To: Design
From: Engineering manager
Subject: Kick-off, mains voltage selector switch

Appliance makers want to sell one model in both 115 V and 230 V countries. They need a snap-in slide switch with two poles and two positions that sets the transformer to the local supply. It is a cheap product, at 500,000 a year.

**Fitting**
- Cut-out 31.5 x 17.2 mm, in sheet 0.5 to 3 mm thick. It goes in from the front with one push, without tools, and doesn't shift in use.
- Room: 40 x 22 mm on the panel's face, 2.5 mm in front of it and 22 mm behind it.
- Wires up to 1.5 mm² are hooked on and soldered by hand. Each connection takes a 20 N pull or push.

**Use**
- Set with a small screwdriver, power off. Nothing stands proud that a hand could catch.
- It moves at 3 to 10 N either way, and never rests between positions.
- It must survive 30 N from the screwdriver, against either end or straight down.
- It may sit untouched for years in warm, damp indoor air, then must still work. Life: 5,000 changeovers.

**Electrical**
- 10 A at 125 V, 5 A at 250 V AC.
- The two outer contacts of a pole must never be joined, even for an instant.
- At least 3 mm between open contacts and between the poles.
- Reinforced insulation to IEC 60335-1 between live metal and anything the user can touch. Plastics to V-0.

**Maker**
A moulder and stamper of small electrical parts. Its moulds take at most two side slides. Final assembly is bench work, so no loose piece may need holding while the switch is closed.

# The design

**Getting two poles into 31.5 mm**

Two changeover poles need six connections. Six in one row, with eyes 3.6 mm wide and 3 mm gaps, would take 6 x 3.6 + 5 x 3 = 36.6 mm, longer than the cut-out. So I use two rows of three, 8 mm apart, with the common in the middle of each row. The pitch is 8.4 mm and the terminals are 4.8 mm wide, which leaves 3.6 mm between neighbours.

A button flush with a 2 mm flange can't be caught by a hand, and a 1.2 mm slot takes the screwdriver. The window must stay shuttered in both positions, so the button carries a plate under the flange. That plate sets the length. With a 7 mm button, a 5.8 mm stroke and 0.55 mm of lap at each end, it is 19.7 mm long and sweeps 25.5 mm. The hollow is 25.8 mm. The body around it is 27.6 mm, leaving just under 2 mm at each end of the cut-out for clips.

**A contact that opens before it closes**

In each pole a loose brass bridge joins the middle pad to one end pad. I first consider laying its strip flat. For 10 A I want about 1.15 mm² of section, which in 0.7 mm strip means 1.65 mm of width. With the poles 4 mm apart, flat bridges would leave only 2.35 mm between them. Standing on edge, they leave 3.3 mm and need no bending.

The bridge is 10.4 mm long and the end pads are 12 mm apart, so it can't touch both. Its two feet are 7.8 mm apart. At the stop, the outer foot stands 0.8 mm inside the end pad's edge. Between pads the feet run over plastic lands level with the pads, so they neither drop nor strike an edge.

One coil spring presses on the middle of each bridge. With 0.25 mm stainless wire, 2 mm outside diameter and six active coils, the rate is 70,000 x 0.25⁴ / (8 x 1.75³ x 6) = 1.06 N/mm. Compressed by 1.7 mm, to 3.2 mm, it gives 1.8 N, or 0.9 N on each foot. With its closed ends it is solid at (6 + 2 + 1) x 0.25 = 2.25 mm, and a bridge lifted to its stop still leaves it 2.7 mm. The reaction lifts the slider against its seat, which keeps the button flush and stops rattle.

**A snap that survives years of waiting**

Moulded spring arms alone would be cheapest. The slider has room for arms 17 mm long and 3 mm deep. To hold 2.6 N with 1 mm of preload they would be about 2 mm thick. Another 1.8 mm of bending at the crest would raise that to 7.3 N each. On a 28 degree flank, with greased friction of 0.1, the push is 2 x 7.3 x tan 34° = 9.8 N, plus 0.7 N of contact drag: over the limit. Nylon held bent for years also relaxes.

So a steel spring makes the force, and two slim prongs only guide it. They are 0.9 mm thick, and the spring lies crosswise between their heads: 0.35 mm wire, 3 mm across, 2.6 N at its 9 mm fitted length and about 4.5 N near the crest. The noses ride over two peaked cams in the housing, whose flanks ease from 37 to 28 degrees. The push is about 2 x 4.5 x tan 34° + 0.7 = 6.8 N. The noses press on opposite walls, so their side forces cancel.

**Holding on to any sheet**

A single ledge set for 3 mm sheet would leave thin sheet loose by 2.5 mm. Instead, each of four clips, moulded with the housing, has six fine treads at 0.55 mm pitch. Neighbouring clips are staggered, so one diagonal pair has a tread within about 0.3 mm of the sheet's back. The knees stand 0.95 mm beyond the cut-out and spring out behind it.

The clips shouldn't take the screwdriver's push. Between them stand sloping ribs with narrow edges that span 31.7 mm; the cut-out crushes them by 0.1 mm at each end and the switch sits tight.

**Pieces and how they are made**

At this volume everything comes from hard tooling.

- *Housing:* unfilled V-0 PA6, because its clips and long walls must flex. Clips and latch windows all open sideways, so the same two slides form them. The cams are cored to avoid sink marks.
- *Base:* V-0 PA6 with 30% glass, a stiff tub that holds the terminals. It needs no slides; blades from both mould halves meet in the slots.
- *Slider:* unfilled V-0 PA6, with its pockets cored from below.
- *Terminals:* three million a year, so 0.7 mm brass from a progressive die, silver-plated. Moulding them in would mean loading six inserts for every base. Instead they are pushed through slots and staked: the pad lies on the floor and two tangs fold under it.
- *Bridges:* blanked from 0.7 mm brass, tumbled and silver-plated.
- *Springs:* three per switch, coiled from stainless wire with closed ends.

That makes 14 pieces and no screws.

**Closing it without a third hand**

The terminals are pressed into the base, lug first, and staked. The housing lies on its flange. Cams and seat are greased, and the slider goes in with its prongs pinched. The compressed detent spring follows, then the contact springs and bridges. On its free spring each bridge already stands 1.9 mm deep in its pocket, so it stays upright. Pads and lands are greased, and the base is pressed in until four bosses snap into the housing's windows.

**Check against the brief**

- *Room:* met, with 40 x 22 mm, 2.5 mm and 22 mm allowed. The flange is 35 x 19 mm and 2 mm thick; the lugs reach 18.8 mm behind the panel's face.
- *Cut-out and sheet:* the body passes at 27.6 x 17 mm, and the treads cover 0.5 to 3 mm. They are only 0.12 mm deep, so the hold against a push from behind is to be tested. Up to 0.3 mm of play under the treads and 0.2 mm across the cut-out is held only by the friction of the crushed ribs and the clips; also to be tested. Passing the knee strains a clip's root by an estimated 3.4%, once; also to be tested, as is the force of the one push that fits the switch.
- *Nothing proud:* met; the button is flush.
- *3 to 10 N:* 6.8 N by calculation when greased, to be tested. Dry, at a friction of 0.3, it could exceed 11 N and the slider would no longer run home by itself. The grease is part of the design, so one that lasts for years in warm, damp air must be chosen.
- *Never rests between positions:* missed narrowly. The noses can be balanced on the crest, in a band estimated at 0.2 to 0.45 mm. Both poles are open there, but by about 1 mm in all instead of 3 mm: each bridge hangs 0.35 mm above its middle pad and ends at most 0.8 mm short of an outer one. Smaller radii on crest and noses would narrow the band but not close it, so I ask the engineering manager: may the slider stay there, with the transformer cut off by that small gap only, until someone pushes it home?
- *30 N down:* the slider sinks 0.25 mm onto the base's rib, over about 3 mm², or 10 MPa. The bosses lap their sills by 0.6 mm: 30 / (4 x 3.2 x 0.6) = 4 MPa. Both are low; whether the long walls keep hold of the bosses is to be tested.
- *30 N against an end:* the button meets the window's end, and the crushed ribs pass the load to the panel. In 0.5 mm sheet they bear on only 2 x 0.3 x 0.5 = 0.3 mm², or 100 MPa. That crushes the nylon further and loosens the switch, so the ribs need broader edges. Then to be tested.
- *20 N on a connection:* pad and tangs clasp the floor both ways; to be tested, along with soldering heat.
- *Wire:* met; a 1.5 mm² conductor is at most 1.8 mm across, and the hole is 1.9 x 3.1 mm.
- *Current:* 10 A through the bridge's 1.15 mm² is 8.7 A/mm². Temperature rise is to be tested.
- *Outer contacts never joined:* met, by 1.6 mm.
- *3 mm gaps:* 3.6 mm between open contacts, met with the slider at either end. Between the poles it is 3.3 mm with the bridges centred, but about 3.0 mm if both lean inward in their pockets. That has no reserve, so the pockets' play must shrink or the poles move apart, and the gap must be measured. The poles' pads are 2.6 mm apart in a straight line, but 3.3 mm over the rib between them. The contact springs are 2 mm apart, with 1.7 mm of solid nylon between their bores; round it, through air, it is 0.9 + 1.7 + 0.9 = 3.5 mm, which is enough.
- *Insulation:* 2 mm of nylon over the bridges and 3.1 mm between the springs and the tool slot. Beside the button, a 0.15 mm gap leads down to the plate, which is only 1 mm thick. So the springs' bores end 1 mm below the plate, which makes 2 mm of nylon there too. That path, the ones round the plate's edges and the voltage test are still to be checked. At the window's open end the 1 mm plate also covers the detent spring; whether it and the carriers' 0.6 mm walls together count as reinforced has to be worked out.
- *5,000 changeovers and long rest:* to be tested. The bridges slide on a blanked edge, so wear of the silver is the thing to watch.
- *V-0 and two slides:* the slides are met: the housing takes two, the other mouldings none. V-0 grades are chosen, but must hold that rating at 0.45 mm, the clips' tips.
- *Nothing to hold while closing:* every loose piece sits in the upturned housing; to be tried on the bench.
- *Cost:* not costed.

design.py (build123d, millimetres) builds the pieces and their assembly, and ends with product, the parts list, where each made piece names the folder of its shop programs. Its other words: bodies: what moves as one, the first standing still; joins: how the copies of a body hold; joints: a tree, each at 0 in the pose drawn; holds_by: the pair that keeps a setting, or hand, or load; stops: copies that meet at the end of a range; followers: pushed along until they touch; springs: their two ends; order: each copy with the way it comes from, and how far; show: about six seconds of the product at work; stands: false if it is held, hung or bolted down; mounted: what a wall, door or bench holds; set: formed after fitting; part_of: the larger machine; limbs: a latch, tab or flap that bends as part of its piece; yearly: how many are made in a year; spec: the ratings, loads, sizes and flows of such a product.

FILE: design.py
"""Snap-in slide switch with two changeover poles: a mains voltage selector for 10 A at 125 V, 5 A at 250 V."""

from math import pi, sqrt

from build123d import *


HEIGHT, STROKE = 20.8, 5.8
CORNER_R = 0.3
DRAFT, ROOT_R = 0.5, 0.25  # of moulded walls
PLAY = 0.15  # a side, in the slideway and the pockets

# Housing
FLANGE_L, FLANGE_W, FLANGE_T, FLANGE_R, FLANGE_EDGE_R = 35, 19, 2, 0.8, 0.5
WINDOW_R, WINDOW_DRAFT = 0.2, 2
BODY_L, BODY_W, BODY_H = 27.6, 17, 9.5  # fits the width of the 31.5 x 17.2 panel cut-out
END_SWEEP = 0.1  # the end walls fall back behind the clips
CUT_OUT_L, CRUSH, CRUSH_BEVEL = 31.5, 0.1, 0.55  # the cut-out crushes the locators' edges and sits tight on them
LOCATOR_H = 4.8  # sloping ribs on the end walls
LOCATOR_LAND, LOCATOR_T, LOCATOR_PITCH = 1, 1.2, 3.6
ROOM_L, ROOM_W, POST_L, POST_W = 25.8, 15, 2.4, 1.6
SEAT_H, RAIL_T, RAIL_H = 0.3, 0.8, 1.1  # the slideway under the flange
APRON_L, APRON_H, APRON_R = 25.1, 11.2, 2
LEAD_IN_W, LEAD_IN_H = 0.45, 1  # inside the aprons
LATCH_L, LATCH_H, LATCH_PITCH, SILL_DEPTH = 4, 2.2, 11.6, 9.7
CLIP_W, CLIP_GAP, CLIP_T, CLIP_RIDGES, RIDGE_PITCH = 3.9, 8.4, 0.8, 6, 0.55
CLIP_FOOT, CLIP_KNEE = (14.7, -9.3), (16.7, -4)  # outer face: x, and z from the panel's face
CLIP_TIP = (16, -0.3)  # set out by 0.25, so that it presses on the thinnest panel in this cut-out
CLIP_TIP_T = 0.45  # the tip ends free under the flange
FIRST_RIDGES, RIDGE_FALL = (0.9, 0.65), 0.04  # neighbouring clips catch in turn, on treads that slope
CLIP_SWING = 11.7  # degrees, until the knee passes the cut-out

# Base
BASE_L, BASE_W, BASE_H, BASE_WALL, BASE_R = 25.7, 14.9, 4.6, 1.5, 0.5
OVERTRAVEL = 0.2  # the rim stays clear of the housing's cams and posts, so that the latches always snap
RIB_T, RIB_GAP, SINK = 0.9, 10.2, 0.25  # the rib parts the poles, and bears the slider when it is pressed down
LAND_L, LAND_W = 3, 1.5  # lands flush with the pads carry the bridges level from one to the next
SLOT_PLAY, SLOT_GRIP = 0.1, 0.04  # a slot is wider than its shank, but thinner
COLLAR_L, COLLAR_W, COLLAR_H = 7, 3.6, 1.5  # steady the terminals under the floor
BOSS_L, BOSS_H, BOSS_OUT, RAMP_W, RAMP_H = 3.2, 1.9, 0.75, 0.5, 0.6

# Slider
BUTTON_L, BUTTON_W, BUTTON_EDGE_R, TOOL_SLOT = 7, 6.7, 0.2, 1.2
PLATE_LAP, PLATE_W, PLATE_T = 0.55, 8.4, 1  # lies on its seat all round the window in both positions
CARRIER_H, CARRIER_WALL = 5.1, 0.6
ROOF_T = 2  # reinforced insulation over live metal, to IEC 60335-1
BAR_T, BAR_W = 1.4, 12.8  # the cross bar that the prongs grow from
FENCE_T, FENCE_W = 0.6, 4.6  # keeps the detent spring against the carriers' ends

# Detent: a spring spreads the slider's prongs, whose noses ride over two peaked cams in the housing
PRONG_T, PRONG_H, PRONG_GAP, PRONG_CRANK_X = 0.9, 3, 0.3, -2.4  # they swing in under the plate
PRONG_PIVOT_X, PRONG_SWING = 3.5, 8.5  # a prong bends as if it were hinged there, by so many degrees
NOSE_X, NOSE_R, NOSE_W = -8.6, 0.3, 2
CAM_LIFT, CAM_ANGLE, CREST_R = 1.8, 37, 0.25  # the flanks ease to 28 degrees at the crest, for an even pull
CAM_WALL, CAM_CORE_L = 0.8, 3.6  # the cams are cored, so that the wall behind them doesn't sink
DETENT_D, DETENT_WIRE, DETENT_COILS, DETENT_FREE = 3, 0.35, 11, 13  # 2.6 N at rest, 4.5 N on the crest

# Terminal
LUG_PITCH, ROW_PITCH, LUG_T = 8.4, 8, 0.7
LUG_W, EYE_D, HOLE_W, HOLE_D, NECK_W = 3.6, 4.8, 1.9, 3.1, 2
SHANK_W, PAD_REACH, BEND_R = 4.8, 2.7, 0.9  # the staking punch passes the eye and meets the wider shank
SLIT_W, TANG_R, TANG_FLAT = 0.6, 0.7, 0.6  # the die slits two tangs, which are folded flat under the collar

# Bridge and its spring
BRIDGE_L, BRIDGE_T, BRIDGE_PITCH, BRIDGE_LIFT = 10.4, 0.7, 4, 0.5  # breaks before it makes
FOOT_L, FOOT_H = 2.6, 0.35  # two shallow arcs share the spring's force
SADDLE_W, SADDLE_H = 2.7, 2  # the spring's seat
SPRING_D, SPRING_WIRE, SPRING_COILS, SPRING_FREE = 2, 0.25, 6, 4.9  # 0.9 N on each foot

WINDOW_L, WINDOW_W = BUTTON_L + STROKE, BUTTON_W + 2 * PLAY
PLATE_L = WINDOW_L + STROKE + 2 * PLATE_LAP
PAD_FLAT = PAD_REACH - LUG_T / 2 - BEND_R
TANG_L = pi / 2 * (TANG_R + LUG_T / 2) + TANG_FLAT
PANEL_Z = HEIGHT - FLANGE_T
BASE_Z = PANEL_Z - SILL_DEPTH
TANG_Z = BASE_Z - COLLAR_H + TANG_R
FLOOR_Z = BASE_Z + BASE_WALL
BEND_Z = FLOOR_Z - BEND_R
PAD_Z = FLOOR_Z + LUG_T
SADDLE_Z = PAD_Z + SADDLE_H
SLIDER_Z = PANEL_Z - SEAT_H
PRONG_DEPTH = PLATE_T + PRONG_GAP
BRIDGE_H = SLIDER_Z - ROOF_T - BRIDGE_LIFT - PAD_Z
SPRING_FITTED = SLIDER_Z - ROOF_T - SADDLE_Z
NOSE_Y = ROOM_W / 2 - PLAY  # a nose rests on the flank, clear of the wall, and holds the button against its stop
CREST_Y = NOSE_Y - CAM_LIFT
HEAD_Y = CREST_Y - PLAY - PRONG_T  # a prong's inner face, where the spring bears
DETENT_X, DETENT_Z = FENCE_T + PLAY + (DETENT_D - PLATE_L) / 2, SLIDER_Z - PRONG_DEPTH - PRONG_H / 2
DETENT_FITTED = 2 * HEAD_Y
SET_X = STROKE / 2  # the slider stands at the right-hand end
POLES, ENDS = {"front": -1, "rear": 1}, {"left": -1, "right": 1}


def extrude_drafted(amount, angle=DRAFT, mode=Mode.ADD):
    """Extrudes the last sketch along z with draft: it narrows on its way, or widens if the angle is negative."""
    way = Axis((0, 0, 0), (0, 0, amount))
    for prism in extrude(amount=amount, dir=(0, 0, 1), mode=Mode.PRIVATE).solids():
        start = Plane(prism.faces().sort_by(way)[0].center(), z_dir=way.direction)
        add(prism.draft(prism.faces().filter_by(Plane.XY, reverse=True), start, angle), mode=mode)


def housing_room():
    """The hollow of the housing, which takes the base."""
    with BuildPart() as room:
        with BuildSketch():
            RectangleRounded(ROOM_L, ROOM_W, CORNER_R)
        extrude_drafted(-APRON_H, -DRAFT)
        fillet(room.edges().group_by(Axis.Z)[-1], ROOT_R)
    return room.part


def panel_clip(first_ridge):
    """The front right clip: a foot, a lead-in slope, and ridges that catch panels of several thicknesses."""
    foot, knee, tip = Vector(CLIP_FOOT), Vector(CLIP_KNEE), Vector(CLIP_TIP)
    step, inward = Vector((knee - tip).X / CLIP_RIDGES, -RIDGE_PITCH), Vector(-CLIP_T, 0)
    tread = Vector(tip.X, -first_ridge), Vector(tip.X + step.X, -first_ridge - RIDGE_FALL)
    ridges = [corner + step * k for k in range(CLIP_RIDGES) for corner in tread]
    heel = foot + (knee - foot) * (CLIP_T / (knee - foot).Y) + inward
    root, back = (BODY_L - CLIP_T) / 2, tip.X - CLIP_TIP_T
    with BuildPart() as clip:
        with BuildSketch(Plane.XZ.offset(CLIP_GAP / 2)) as side:
            Polygon((root, foot.Y), foot, knee, *ridges[::-1], tip,
                    (back, tip.Y), (back, knee.Y / 2), knee + inward, heel, (root, heel.Y), align=None)
            fillet(side.vertices().sort_by_distance(heel)[0], ROOT_R)
        extrude(amount=CLIP_W)
        draft(clip.faces().filter_by(Plane.XZ, reverse=True), Plane.XZ.offset(CLIP_GAP / 2 + CLIP_W), DRAFT)
        draft(clip.faces().sort_by(Axis.Y)[-1], Plane.XY, -DRAFT)
    return clip.part


def locator():
    """A rib on each end wall, which takes the screwdriver's push along the panel off the clips."""
    edge = CUT_OUT_L / 2 + CRUSH
    half = [(BODY_L / 2 - END_SWEEP, -LOCATOR_H), (edge, -LOCATOR_LAND), (edge, 0)]
    with BuildPart() as rib:
        with BuildSketch(Plane.XZ):
            Polygon(*half, *[(-x, z) for x, z in half[::-1]], align=None)
        extrude(amount=LOCATOR_T / 2, both=True)
        chamfer(rib.edges().filter_by(Axis.Z), CRUSH_BEVEL)
        draft(rib.faces().filter_by(lambda face: abs(face.normal_at().Z) < 0.1), Plane.XY, -DRAFT)
    return rib.part


def cam_outline():
    """The rear detent cam, about its crest: each flank falls from there to beyond the place where the nose rests."""
    down = Vector(1, 0).rotate(Axis.Z, CAM_ANGLE)
    rest = Vector(STROKE / 2, NOSE_Y - NOSE_R) + Vector(0, NOSE_R).rotate(Axis.Z, CAM_ANGLE)
    toe = rest + down
    with BuildSketch() as outline:
        with BuildLine():
            TangentArc(rest, (0, CREST_Y), tangent=-down)
            Polyline(rest, toe, (0, toe.Y))
            mirror(about=Plane.YZ)
        make_face()
        fillet(outline.vertices().sort_by(Axis.Y)[0], CREST_R)
        with BuildSketch(mode=Mode.SUBTRACT) as hollow:
            Polygon((0, CREST_Y + CAM_WALL), (CAM_CORE_L / 2, ROOM_W / 2), (-CAM_CORE_L / 2, ROOM_W / 2), align=None)
            fillet(hollow.vertices(), ROOT_R)
    return outline.sketch


def make_housing():
    """Origin: the middle of the flange's underside."""
    clip, neighbour = (panel_clip(first) for first in FIRST_RIDGES)
    room = housing_room()
    end, corner = BODY_L / 2, BODY_L / 2 - END_SWEEP
    with BuildPart() as housing:
        with BuildSketch():  # body
            half = [(corner, -BODY_W / 2), (end, -CLIP_GAP / 2), (end, CLIP_GAP / 2), (corner, BODY_W / 2)]
            Polygon(*half, *[(-x, -y) for x, y in half], align=None)
        extrude(amount=-BODY_H)
        draft(housing.faces().filter_by(lambda face: abs(face.center().X) > ROOM_L / 2), Plane.XY, -DRAFT)
        with BuildSketch(Plane.XZ) as aprons:
            Rectangle(APRON_L, APRON_H, align=(Align.CENTER, Align.MAX))
            fillet(aprons.vertices().group_by(Axis.Y)[0], APRON_R)
        extrude(amount=BODY_W / 2, both=True)
        with GridLocations(0, LOCATOR_PITCH, 1, 2):
            add(locator())
        add(room, mode=Mode.SUBTRACT)

        with BuildSketch():  # flange
            RectangleRounded(FLANGE_L, FLANGE_W, FLANGE_R)
        extrude_drafted(FLANGE_T, 2 * DRAFT)
        fillet(housing.edges().group_by(Axis.Z)[-1], FLANGE_EDGE_R)
        with BuildSketch() as window:  # its ends stop the button
            RectangleRounded(WINDOW_L, WINDOW_W, WINDOW_R)
        extrude_drafted(FLANGE_T, -WINDOW_DRAFT, Mode.SUBTRACT)

        with BuildSketch():  # seat for the slider's plate
            Rectangle(ROOM_L + RAIL_T, PLATE_W + RAIL_T)
            add(window.sketch, mode=Mode.SUBTRACT)
        extrude_drafted(-SEAT_H)
        with BuildSketch(), GridLocations(0, PLATE_W + 2 * PLAY + RAIL_T, 1, 2):  # rails guide its edges
            Rectangle(ROOM_L + RAIL_T, RAIL_T)
        extrude_drafted(-RAIL_H)
        with BuildSketch():  # detent cams and corner posts, which also stop the base
            with Locations((NOSE_X, 0)):
                add(cam_outline())
            with Locations(((ROOM_L - POST_W) / 2, ROOM_W / 2)):
                RectangleRounded(POST_L, POST_W, CORNER_R)
            mirror(about=Plane.XZ)
        extrude_drafted(BASE_H + OVERTRAVEL - SILL_DEPTH)
        flanks = housing.edges().filter_by(GeomType.CIRCLE).filter_by(lambda edge: edge.radius > STROKE)
        chamfer(flanks.group_by(Axis.Z)[0], PLAY)  # lead-in for the noses

        with BuildSketch(Plane.YZ):  # lead-in for the base's bosses
            mouth = room.bounding_box().max.Y
            half = [(mouth + LEAD_IN_W, -APRON_H), (mouth - LEAD_IN_W, 2 * LEAD_IN_H - APRON_H)]
            Polygon(*half, *[(-y, z) for y, z in half[::-1]], align=None)
        extrude(amount=APRON_L / 2, both=True, mode=Mode.SUBTRACT)
        with BuildSketch(Plane.XZ), Locations((0, LATCH_H / 2 - SILL_DEPTH)), GridLocations(LATCH_PITCH, 0, 2, 1):
            Rectangle(LATCH_L, LATCH_H)  # latch windows
        extrude(amount=BODY_W / 2, both=True, mode=Mode.SUBTRACT)

        with PolarLocations(0, 2):
            add([clip, neighbour.mirror(Plane.XZ)])
        fillet(housing.edges(Select.NEW).group_by(Axis.Z)[-1], ROOT_R)  # the clips' roots
    return housing.part


def make_base():
    """An open tub. Origin: the middle of the floor's underside."""
    floor = Plane.XY.offset(BASE_WALL)
    with BuildPart() as base:
        with BuildSketch():
            RectangleRounded(BASE_L, BASE_W, BASE_R)
        extrude_drafted(BASE_H)
        fillet(base.edges().group_by(Axis.Z)[-1], ROOT_R)  # rim
        with BuildSketch(floor):  # contact chamber
            RectangleRounded(BASE_L - 2 * BASE_WALL, BASE_W - 2 * BASE_WALL, BASE_R)
        extrude_drafted(BASE_H, -DRAFT, Mode.SUBTRACT)

        with BuildSketch(floor) as rib:  # low where the slider's boss passes
            Rectangle(BASE_L - BASE_WALL / 2, RIB_T)
        extrude_drafted(SLIDER_Z - PLATE_T - CARRIER_H - SINK - FLOOR_Z)
        with BuildSketch(floor):  # high at the ends, where it shuts the detent spring in
            add(rib.sketch_local)
            Rectangle(RIB_GAP, BASE_W, mode=Mode.SUBTRACT)
        extrude_drafted(DETENT_Z - PRONG_H / 2 - SINK - FLOOR_Z)
        floors = base.faces().filter_by(Plane.XY).group_by(Axis.Z)[1]
        fillet([edge for face in floors for edge in face.outer_wire().edges()], ROOT_R)
        with BuildSketch(floor), GridLocations(LUG_PITCH, BRIDGE_PITCH, 2, 2):  # lands
            Rectangle(LAND_L, LAND_W)
        extrude(amount=LUG_T)
        fillet(base.edges(Select.LAST).group_by(Axis.Z)[-1].filter_by(Axis.Y), ROOT_R)

        with BuildSketch(), GridLocations(LUG_PITCH, ROW_PITCH, 3, 2):  # collars
            RectangleRounded(COLLAR_L, COLLAR_W, BASE_R)
        extrude_drafted(-COLLAR_H)
        underside = base.faces().sort_by(SortBy.AREA)[-1]
        fillet(underside.inner_wires().edges(), ROOT_R)
        with BuildSketch(floor), GridLocations(LUG_PITCH, ROW_PITCH, 3, 2):  # terminal slots
            Rectangle(SHANK_W + SLOT_PLAY, LUG_T - SLOT_GRIP)
        extrude(amount=-BASE_WALL - COLLAR_H, mode=Mode.SUBTRACT)
        mouths = base.edges(Select.LAST).filter_by(Axis.X).filter_by_position(Axis.Y, -ROW_PITCH / 2, ROW_PITCH / 2)
        fillet(mouths.group_by(Axis.Z)[-1], BEND_R)  # seats for the pads' bends
        fillet(mouths.group_by(Axis.Z)[0], TANG_R)  # and for the tangs'

        with BuildSketch(Plane.YZ.offset(-LATCH_PITCH / 2), Plane.YZ.offset(LATCH_PITCH / 2)):  # latch bosses
            root, face = (BASE_W - BASE_WALL) / 2, BASE_W / 2 + BOSS_OUT
            Polygon((root, 0), (face, 0), (face, BOSS_H - RAMP_H), (face - RAMP_W, BOSS_H), (root, BOSS_H), align=None)
            mirror(about=Plane.YZ)
        extrude(amount=BOSS_L / 2, both=True)
    return base.part


def prong_outline():
    """The rear prong with half the bar. It is cranked in to clear the cam's crest, and its nose has 45 degree sides."""
    root, side, neck = PLATE_L / 2 - BAR_T, BAR_W / 2, HEAD_Y + PRONG_T
    apex, crest = NOSE_Y + NOSE_R * (sqrt(2) - 1), NOSE_X + STROKE / 2
    with BuildSketch() as outline:
        Polygon((root, 0), (root + BAR_T, 0), (root + BAR_T, side), (PRONG_CRANK_X, side), (crest, neck),
                (NOSE_X + apex - neck, neck), (NOSE_X, apex), (NOSE_X - NOSE_W / 2, apex - NOSE_W / 2),
                (NOSE_X - NOSE_W / 2, HEAD_Y), (crest, HEAD_Y), (PRONG_CRANK_X, side - PRONG_T), (root, side - PRONG_T), align=None)
        fillet(outline.vertices().sort_by(Axis.Y)[2:], NOSE_R)
    return outline.sketch


def make_slider():
    """Origin: the middle of the plate's top."""
    underside, bottom = Plane.XY.offset(-PLATE_T), Plane.XY.offset(-PLATE_T - CARRIER_H)
    margin, poles = PLAY + CARRIER_WALL, [(0, j * BRIDGE_PITCH / 2) for j in POLES.values()]
    with BuildPart() as slider:
        with BuildSketch(underside):  # plate
            Rectangle(PLATE_L, PLATE_W)
        extrude_drafted(PLATE_T)
        with BuildSketch(bottom):  # two carriers, and across them the boss for the contact springs
            with Locations(poles):
                RectangleRounded(BRIDGE_L + 2 * margin, BRIDGE_T + 2 * margin, margin)
            SlotCenterToCenter(BRIDGE_PITCH, SPRING_D + 2 * margin, rotation=90)
        extrude_drafted(CARRIER_H, -DRAFT)
        with BuildSketch(underside):  # the fence, and two ribs that brace the bar
            with Locations(((FENCE_T - PLATE_L) / 2, 0)):
                Rectangle(FENCE_T, FENCE_W)
            with Locations(poles):
                Rectangle((PLATE_L - BAR_T) / 2, PLATE_T, align=(Align.MIN, Align.CENTER))
        extrude_drafted(-PRONG_GAP - PRONG_H)
        with BuildSketch(underside), Locations(((PLATE_L - BAR_T) / 2, 0)):  # the bar's root
            Rectangle(BAR_T, PLATE_W)
        extrude(amount=-PRONG_GAP)
        with BuildSketch(Plane.XY.offset(-PRONG_DEPTH)):  # bar and prongs
            add(prong_outline())
            mirror(about=Plane.XZ)
        extrude_drafted(-PRONG_H)
        roots = slider.edges().filter_by_position(Axis.Z, -PLATE_T, -PLATE_T)
        fillet(roots.filter_by(lambda edge: edge.is_interior), ROOT_R)

        with BuildSketch(bottom), Locations(poles):  # slots for the bridges
            RectangleRounded(BRIDGE_L + 2 * PLAY, BRIDGE_T + 2 * PLAY, PLAY)
        extrude_drafted(CARRIER_H + PLATE_T - ROOF_T, mode=Mode.SUBTRACT)
        with BuildSketch(bottom), Locations(poles):  # bores for the springs, under the same roof
            Circle(SPRING_D / 2 + PLAY)
        extrude_drafted(CARRIER_H + PLATE_T - ROOF_T, mode=Mode.SUBTRACT)

        with BuildSketch():  # button, flush with the flange
            RectangleRounded(BUTTON_L, BUTTON_W, CORNER_R)
        extrude_drafted(SEAT_H + FLANGE_T)
        fillet(slider.edges().group_by(Axis.Z)[-1], BUTTON_EDGE_R)
        with BuildSketch(Plane.XY.offset(SEAT_H + FLANGE_T)):  # screwdriver slot
            Rectangle(TOOL_SLOT, WINDOW_W)
        extrude_drafted(-TOOL_SLOT, mode=Mode.SUBTRACT)
        fillet(slider.edges(Select.LAST).group_by(Axis.Z)[0].filter_by(Axis.Y), ROOT_R)
    return slider.part


def terminal_outline(length, tang):
    """Eye, neck and shank, from the lug's tip along y. A tang of that length hangs from the shank on each side of the neck."""
    neck, shank = NECK_W / 2, SHANK_W / 2
    half = [(neck, EYE_D / 2), (neck, TANG_Z - tang), (shank, TANG_Z - tang), (shank, length)]
    with BuildSketch() as outline:
        Polygon(*half, *[(-x, y) for x, y in half[::-1]], align=None)
        with Locations((0, TANG_Z - TANG_L / 2)), GridLocations(NECK_W + SLIT_W, 0, 2, 1):
            SlotCenterToCenter(TANG_L, SLIT_W, rotation=90, mode=Mode.SUBTRACT)
        if tang:
            fillet(outline.vertices().group_by(Axis.Y)[1], CORNER_R)
        for d, width, mode in ((EYE_D, LUG_W, Mode.ADD), (HOLE_D, HOLE_W, Mode.SUBTRACT)):
            with BuildSketch(mode=mode) as oval, Locations((0, EYE_D / 2)):  # eye and hole: circles with two flats
                Circle(d / 2)
                Rectangle(width, 2 * d, mode=Mode.INTERSECT)
                fillet(oval.edges().filter_by(Axis.Y).vertices(), LUG_T / 2)
        fillet(outline.vertices().sort_by_distance((0, EYE_D))[:2], LUG_T / 2)
    return outline.sketch


def make_terminal(staked=True):
    """Origin: the lug's tip. The contact pad and the staked tangs are bent toward +y, and clasp the base's floor."""
    with BuildPart() as terminal:
        with BuildSketch(Plane.XZ):
            add(terminal_outline(BEND_Z, 0 if staked else TANG_L))
        extrude(amount=LUG_T / 2, both=True)
        if staked:
            roots = terminal.faces().filter_by(Plane.XY).sort_by(Axis.Z)[:2]
            revolve(roots, Axis((0, LUG_T / 2 + TANG_R, TANG_Z), (1, 0, 0)), 90)
            extrude(terminal.faces().group_by(Axis.Y)[-1], TANG_FLAT)
            fillet(terminal.edges().filter_by(Axis.Z).group_by(Axis.Y)[-1], CORNER_R)
        revolve(terminal.faces().sort_by(Axis.Z)[-1], Axis((0, LUG_T / 2 + BEND_R, BEND_Z), (-1, 0, 0)), 90)
        extrude(terminal.faces().filter_by(Plane.XZ).sort_by(Axis.Z)[-1], PAD_FLAT)
        fillet(terminal.edges().filter_by(Axis.Z).group_by(Axis.Y)[-1], LUG_T / 2)
    return terminal.part


def make_bridge():
    """The moving contact, lying flat. Origin: midway between its feet.
    Its shoulders stand 1.9 mm deep in their slot while the spring is still free."""
    with BuildPart() as bridge:
        with BuildSketch() as outline:
            with BuildLine():
                foot = SagittaArc((BRIDGE_L / 2 - FOOT_L, FOOT_H), (BRIDGE_L / 2, FOOT_H), -FOOT_H)
                Line((0, FOOT_H), foot @ 0)
                Polyline(foot @ 1, (BRIDGE_L / 2, BRIDGE_H), (SADDLE_W / 2, BRIDGE_H), (SADDLE_W / 2, SADDLE_H), (0, SADDLE_H))
                mirror(about=Plane.YZ)
            make_face()
            fillet(outline.vertices(), BRIDGE_T / 2)
        extrude(amount=BRIDGE_T / 2, both=True)
    return bridge.part


def coil(d, wire, length):
    with BuildPart() as spring:
        with BuildSketch():
            Circle(d / 2)
            Circle(d / 2 - wire, mode=Mode.SUBTRACT)
        extrude(amount=length)
    return spring.part

def make_contact_spring():
    return coil(SPRING_D, SPRING_WIRE, SPRING_FITTED)


def make_detent_spring():
    return coil(DETENT_D, DETENT_WIRE, DETENT_FITTED)

if __name__ == "__main__":
    terminal, bridge, spring = make_terminal(), make_bridge(), make_contact_spring()
    assembly = Compound(children=[
        Location((0, 0, PANEL_Z)) * make_housing(),  # Housing-1
        Location((0, 0, BASE_Z)) * make_base(),  # Base-1
        Location((SET_X, 0, SLIDER_Z)) * make_slider(),  # Slider-1
        *[Location((k * LUG_PITCH, -ROW_PITCH / 2, 0)) * terminal for k in (-1, 0, 1)],  # Terminal
        *[Location((k * LUG_PITCH, ROW_PITCH / 2, 0), (0, 0, 180)) * terminal for k in (-1, 0, 1)],  # Terminal
        *[Location((SET_X, j * BRIDGE_PITCH / 2, PAD_Z), (90, 0, 0)) * bridge for j in POLES.values()],  # Bridge
        *[Location((SET_X, j * BRIDGE_PITCH / 2, SADDLE_Z)) * spring for j in POLES.values()],  # Contact spring
        Location((SET_X + DETENT_X, HEAD_Y, DETENT_Z), (90, 0, 0)) * make_detent_spring(),  # Detent spring-1
    ])


def corners(a, b):
    """The low and the high corner of the box between two points."""
    return [list(map(min, a, b)), list(map(max, a, b))]


prongs = [{"name": f"{pole} prong", "of": "Slider-1", "axis": [0, 0, j], "range": [0, PRONG_SWING],
           "at": [SET_X + PRONG_PIVOT_X, j * (BAR_W - PRONG_T) / 2, DETENT_Z],
           "box": corners((-PLATE_L / 2, j * (HEAD_Y - PLAY), -CARRIER_H), (PRONG_PIVOT_X, j * ROOM_W / 2, -PLATE_T))}
          for pole, j in POLES.items()]
clips = [{"name": f"{pole} {end} clip", "of": "Housing-1", "axis": [0, -i, 0], "range": [0, CLIP_SWING],
          "at": [i * CLIP_FOOT[0], j * (CLIP_GAP + CLIP_W) / 2, PANEL_Z + CLIP_FOOT[1] + CLIP_T],
          "box": corners((i * (BODY_L / 2 + PLAY), j * (CLIP_GAP / 2 - PLAY), CLIP_FOOT[1] + CLIP_T + PLAY),
                         (i * FLANGE_L / 2, j * BODY_W / 2, CLIP_TIP[1] / 2))}
         for pole, j in POLES.items() for end, i in ENDS.items()]

product = {
    "name": "Snap-in slide switch (DPDT mains voltage selector)",
    "yearly": 500000,
    "pieces": {
        "Housing": {"folder": "housing", "material": "PA6 V0", "finish": "black plastic"},
        "Base": {"folder": "base", "material": "PA6-GF30 V0", "finish": "black plastic"},
        "Slider": {"folder": "slider", "material": "PA6 V0", "finish": "black plastic"},
        "Terminal": {"folder": "terminal", "material": "brass C260", "finish": "silver", "set": True},
        "Bridge": {"folder": "bridge", "material": "brass C260", "finish": "silver"},
        "Contact spring": {"folder": "contact_spring", "material": "stainless steel 304", "finish": "stainless steel"},
        "Detent spring": {"folder": "detent_spring", "material": "stainless steel 304", "finish": "stainless steel"},
    },
    "bodies": {
        "frame": ["Housing-1", "Base-1"],
        "slider": ["Slider-1", "Contact spring-1", "Contact spring-2", "Detent spring-1"],
        "front bridge": ["Bridge-1"],
        "rear bridge": ["Bridge-2"],
    },
    "joins": [["Housing-1", "Base-1", "snap"], *[[f"Terminal-{n}", "Base-1", "stake"] for n in range(1, 7)]],
    "joints": [
        {"name": "select", "type": "slide", "on": "frame", "moves": "slider", "at": [SET_X, 0, SLIDER_Z],
         "axis": [-1, 0, 0], "range": [0, STROKE], "holds_by": ["Slider-1", "Housing-1"]},  # the noses on their cams
        # A bridge also rocks a little under its spring
        *[{"name": f"{pole} lift", "type": "slide", "on": "slider", "moves": f"{pole} bridge",
           "at": [SET_X, j * BRIDGE_PITCH / 2, PAD_Z], "axis": [0, 0, 1], "range": [0, BRIDGE_LIFT]}
          for pole, j in POLES.items()],
    ],
    "limbs": prongs + clips,
    "stops": [
        *[{"joint": "select", "at": at, "between": ["Slider-1", "Housing-1"]} for at in (0, STROKE)],
        {"joint": "front lift", "at": BRIDGE_LIFT, "between": ["Bridge-1", "Slider-1"]},
        {"joint": "rear lift", "at": BRIDGE_LIFT, "between": ["Bridge-2", "Slider-1"]},
    ],
    "followers": [
        {"joint": "front lift", "between": ["Bridge-1", "Terminal-2", "Terminal-1", "Terminal-3", "Base-1"], "toward": -1},
        {"joint": "rear lift", "between": ["Bridge-2", "Terminal-5", "Terminal-4", "Terminal-6", "Base-1"], "toward": -1},
        *[{"joint": prong["name"], "between": [prong["name"], "Housing-1"], "toward": -1} for prong in prongs],
    ],
    "springs": [
        *[{"copy": f"Contact spring-{n}", "from": [f"{pole} bridge", [SET_X, j * BRIDGE_PITCH / 2, SADDLE_Z]],
           "to": ["slider", [SET_X, j * BRIDGE_PITCH / 2, SADDLE_Z + SPRING_FITTED]]} for n, (pole, j) in enumerate(POLES.items(), 1)],
        {"copy": "Detent spring-1", "from": ["rear prong", [SET_X + DETENT_X, HEAD_Y, DETENT_Z]],
         "to": ["front prong", [SET_X + DETENT_X, -HEAD_Y, DETENT_Z]]},
    ],
    # The switch is built upside down in its housing, so that each piece lies in place by its weight.
    # Cams, slideway, pads and lands get contact grease, which isn't drawn
    "order": [
        {"put": ["Housing-1"]},
        {"put": ["Slider-1"], "from": [0, 0, -1], "travel": 15},
        {"put": ["Detent spring-1", "Contact spring-1", "Contact spring-2"], "from": [0, 0, -1], "travel": 12},
        {"put": ["Bridge-1", "Bridge-2"], "from": [0, 0, -1], "travel": 12},
        {"group": "terminal base", "steps": [
            {"put": ["Base-1"]},
            {"put": [f"Terminal-{n}" for n in range(1, 7)], "from": [0, 0, 1], "travel": 16},
        ]},
        {"put": ["@terminal base"], "from": [0, 0, -1], "travel": 10},
    ],
    "show": [
        *[{"move": {"select": at}, "seconds": 1.25} for at in (STROKE, 0, STROKE, 0)],
        *[{"move": {clip["name"]: clip["range"][k] for clip in clips}, "seconds": 0.5} for k in (1, 0)],
    ],
    "stands": False,
    "mounted": ["Housing-1"],
    "part_of": "mains appliance",
    "spec": {
        "size": [FLANGE_L, FLANGE_W, HEIGHT], "grams": 7,
        "volts": 250, "watts": 1250,  # the load that it switches, not power that it takes
        "work": [{"drive": "select", "by": "finger", "out": "select", "travel": STROKE}],
        "loads": [
            {"joint": "select", "newtons": 30},  # the screwdriver, against a stop
            {"on": "Slider-1", "newtons": 30, "way": [0, 0, -1], "at": [SET_X, 0, HEIGHT - TOOL_SLOT]},  # and pressed down
            {"on": "Terminal-2", "newtons": 20, "way": [0, 0, -1], "at": [0, -ROW_PITCH / 2, (EYE_D - HOLE_D) / 2]},  # a wire's pull
            {"on": "Terminal-5", "newtons": 20, "way": [0, 0, 1], "at": [0, ROW_PITCH / 2, (EYE_D + HOLE_D) / 2]},  # and its push
        ],
    },
}
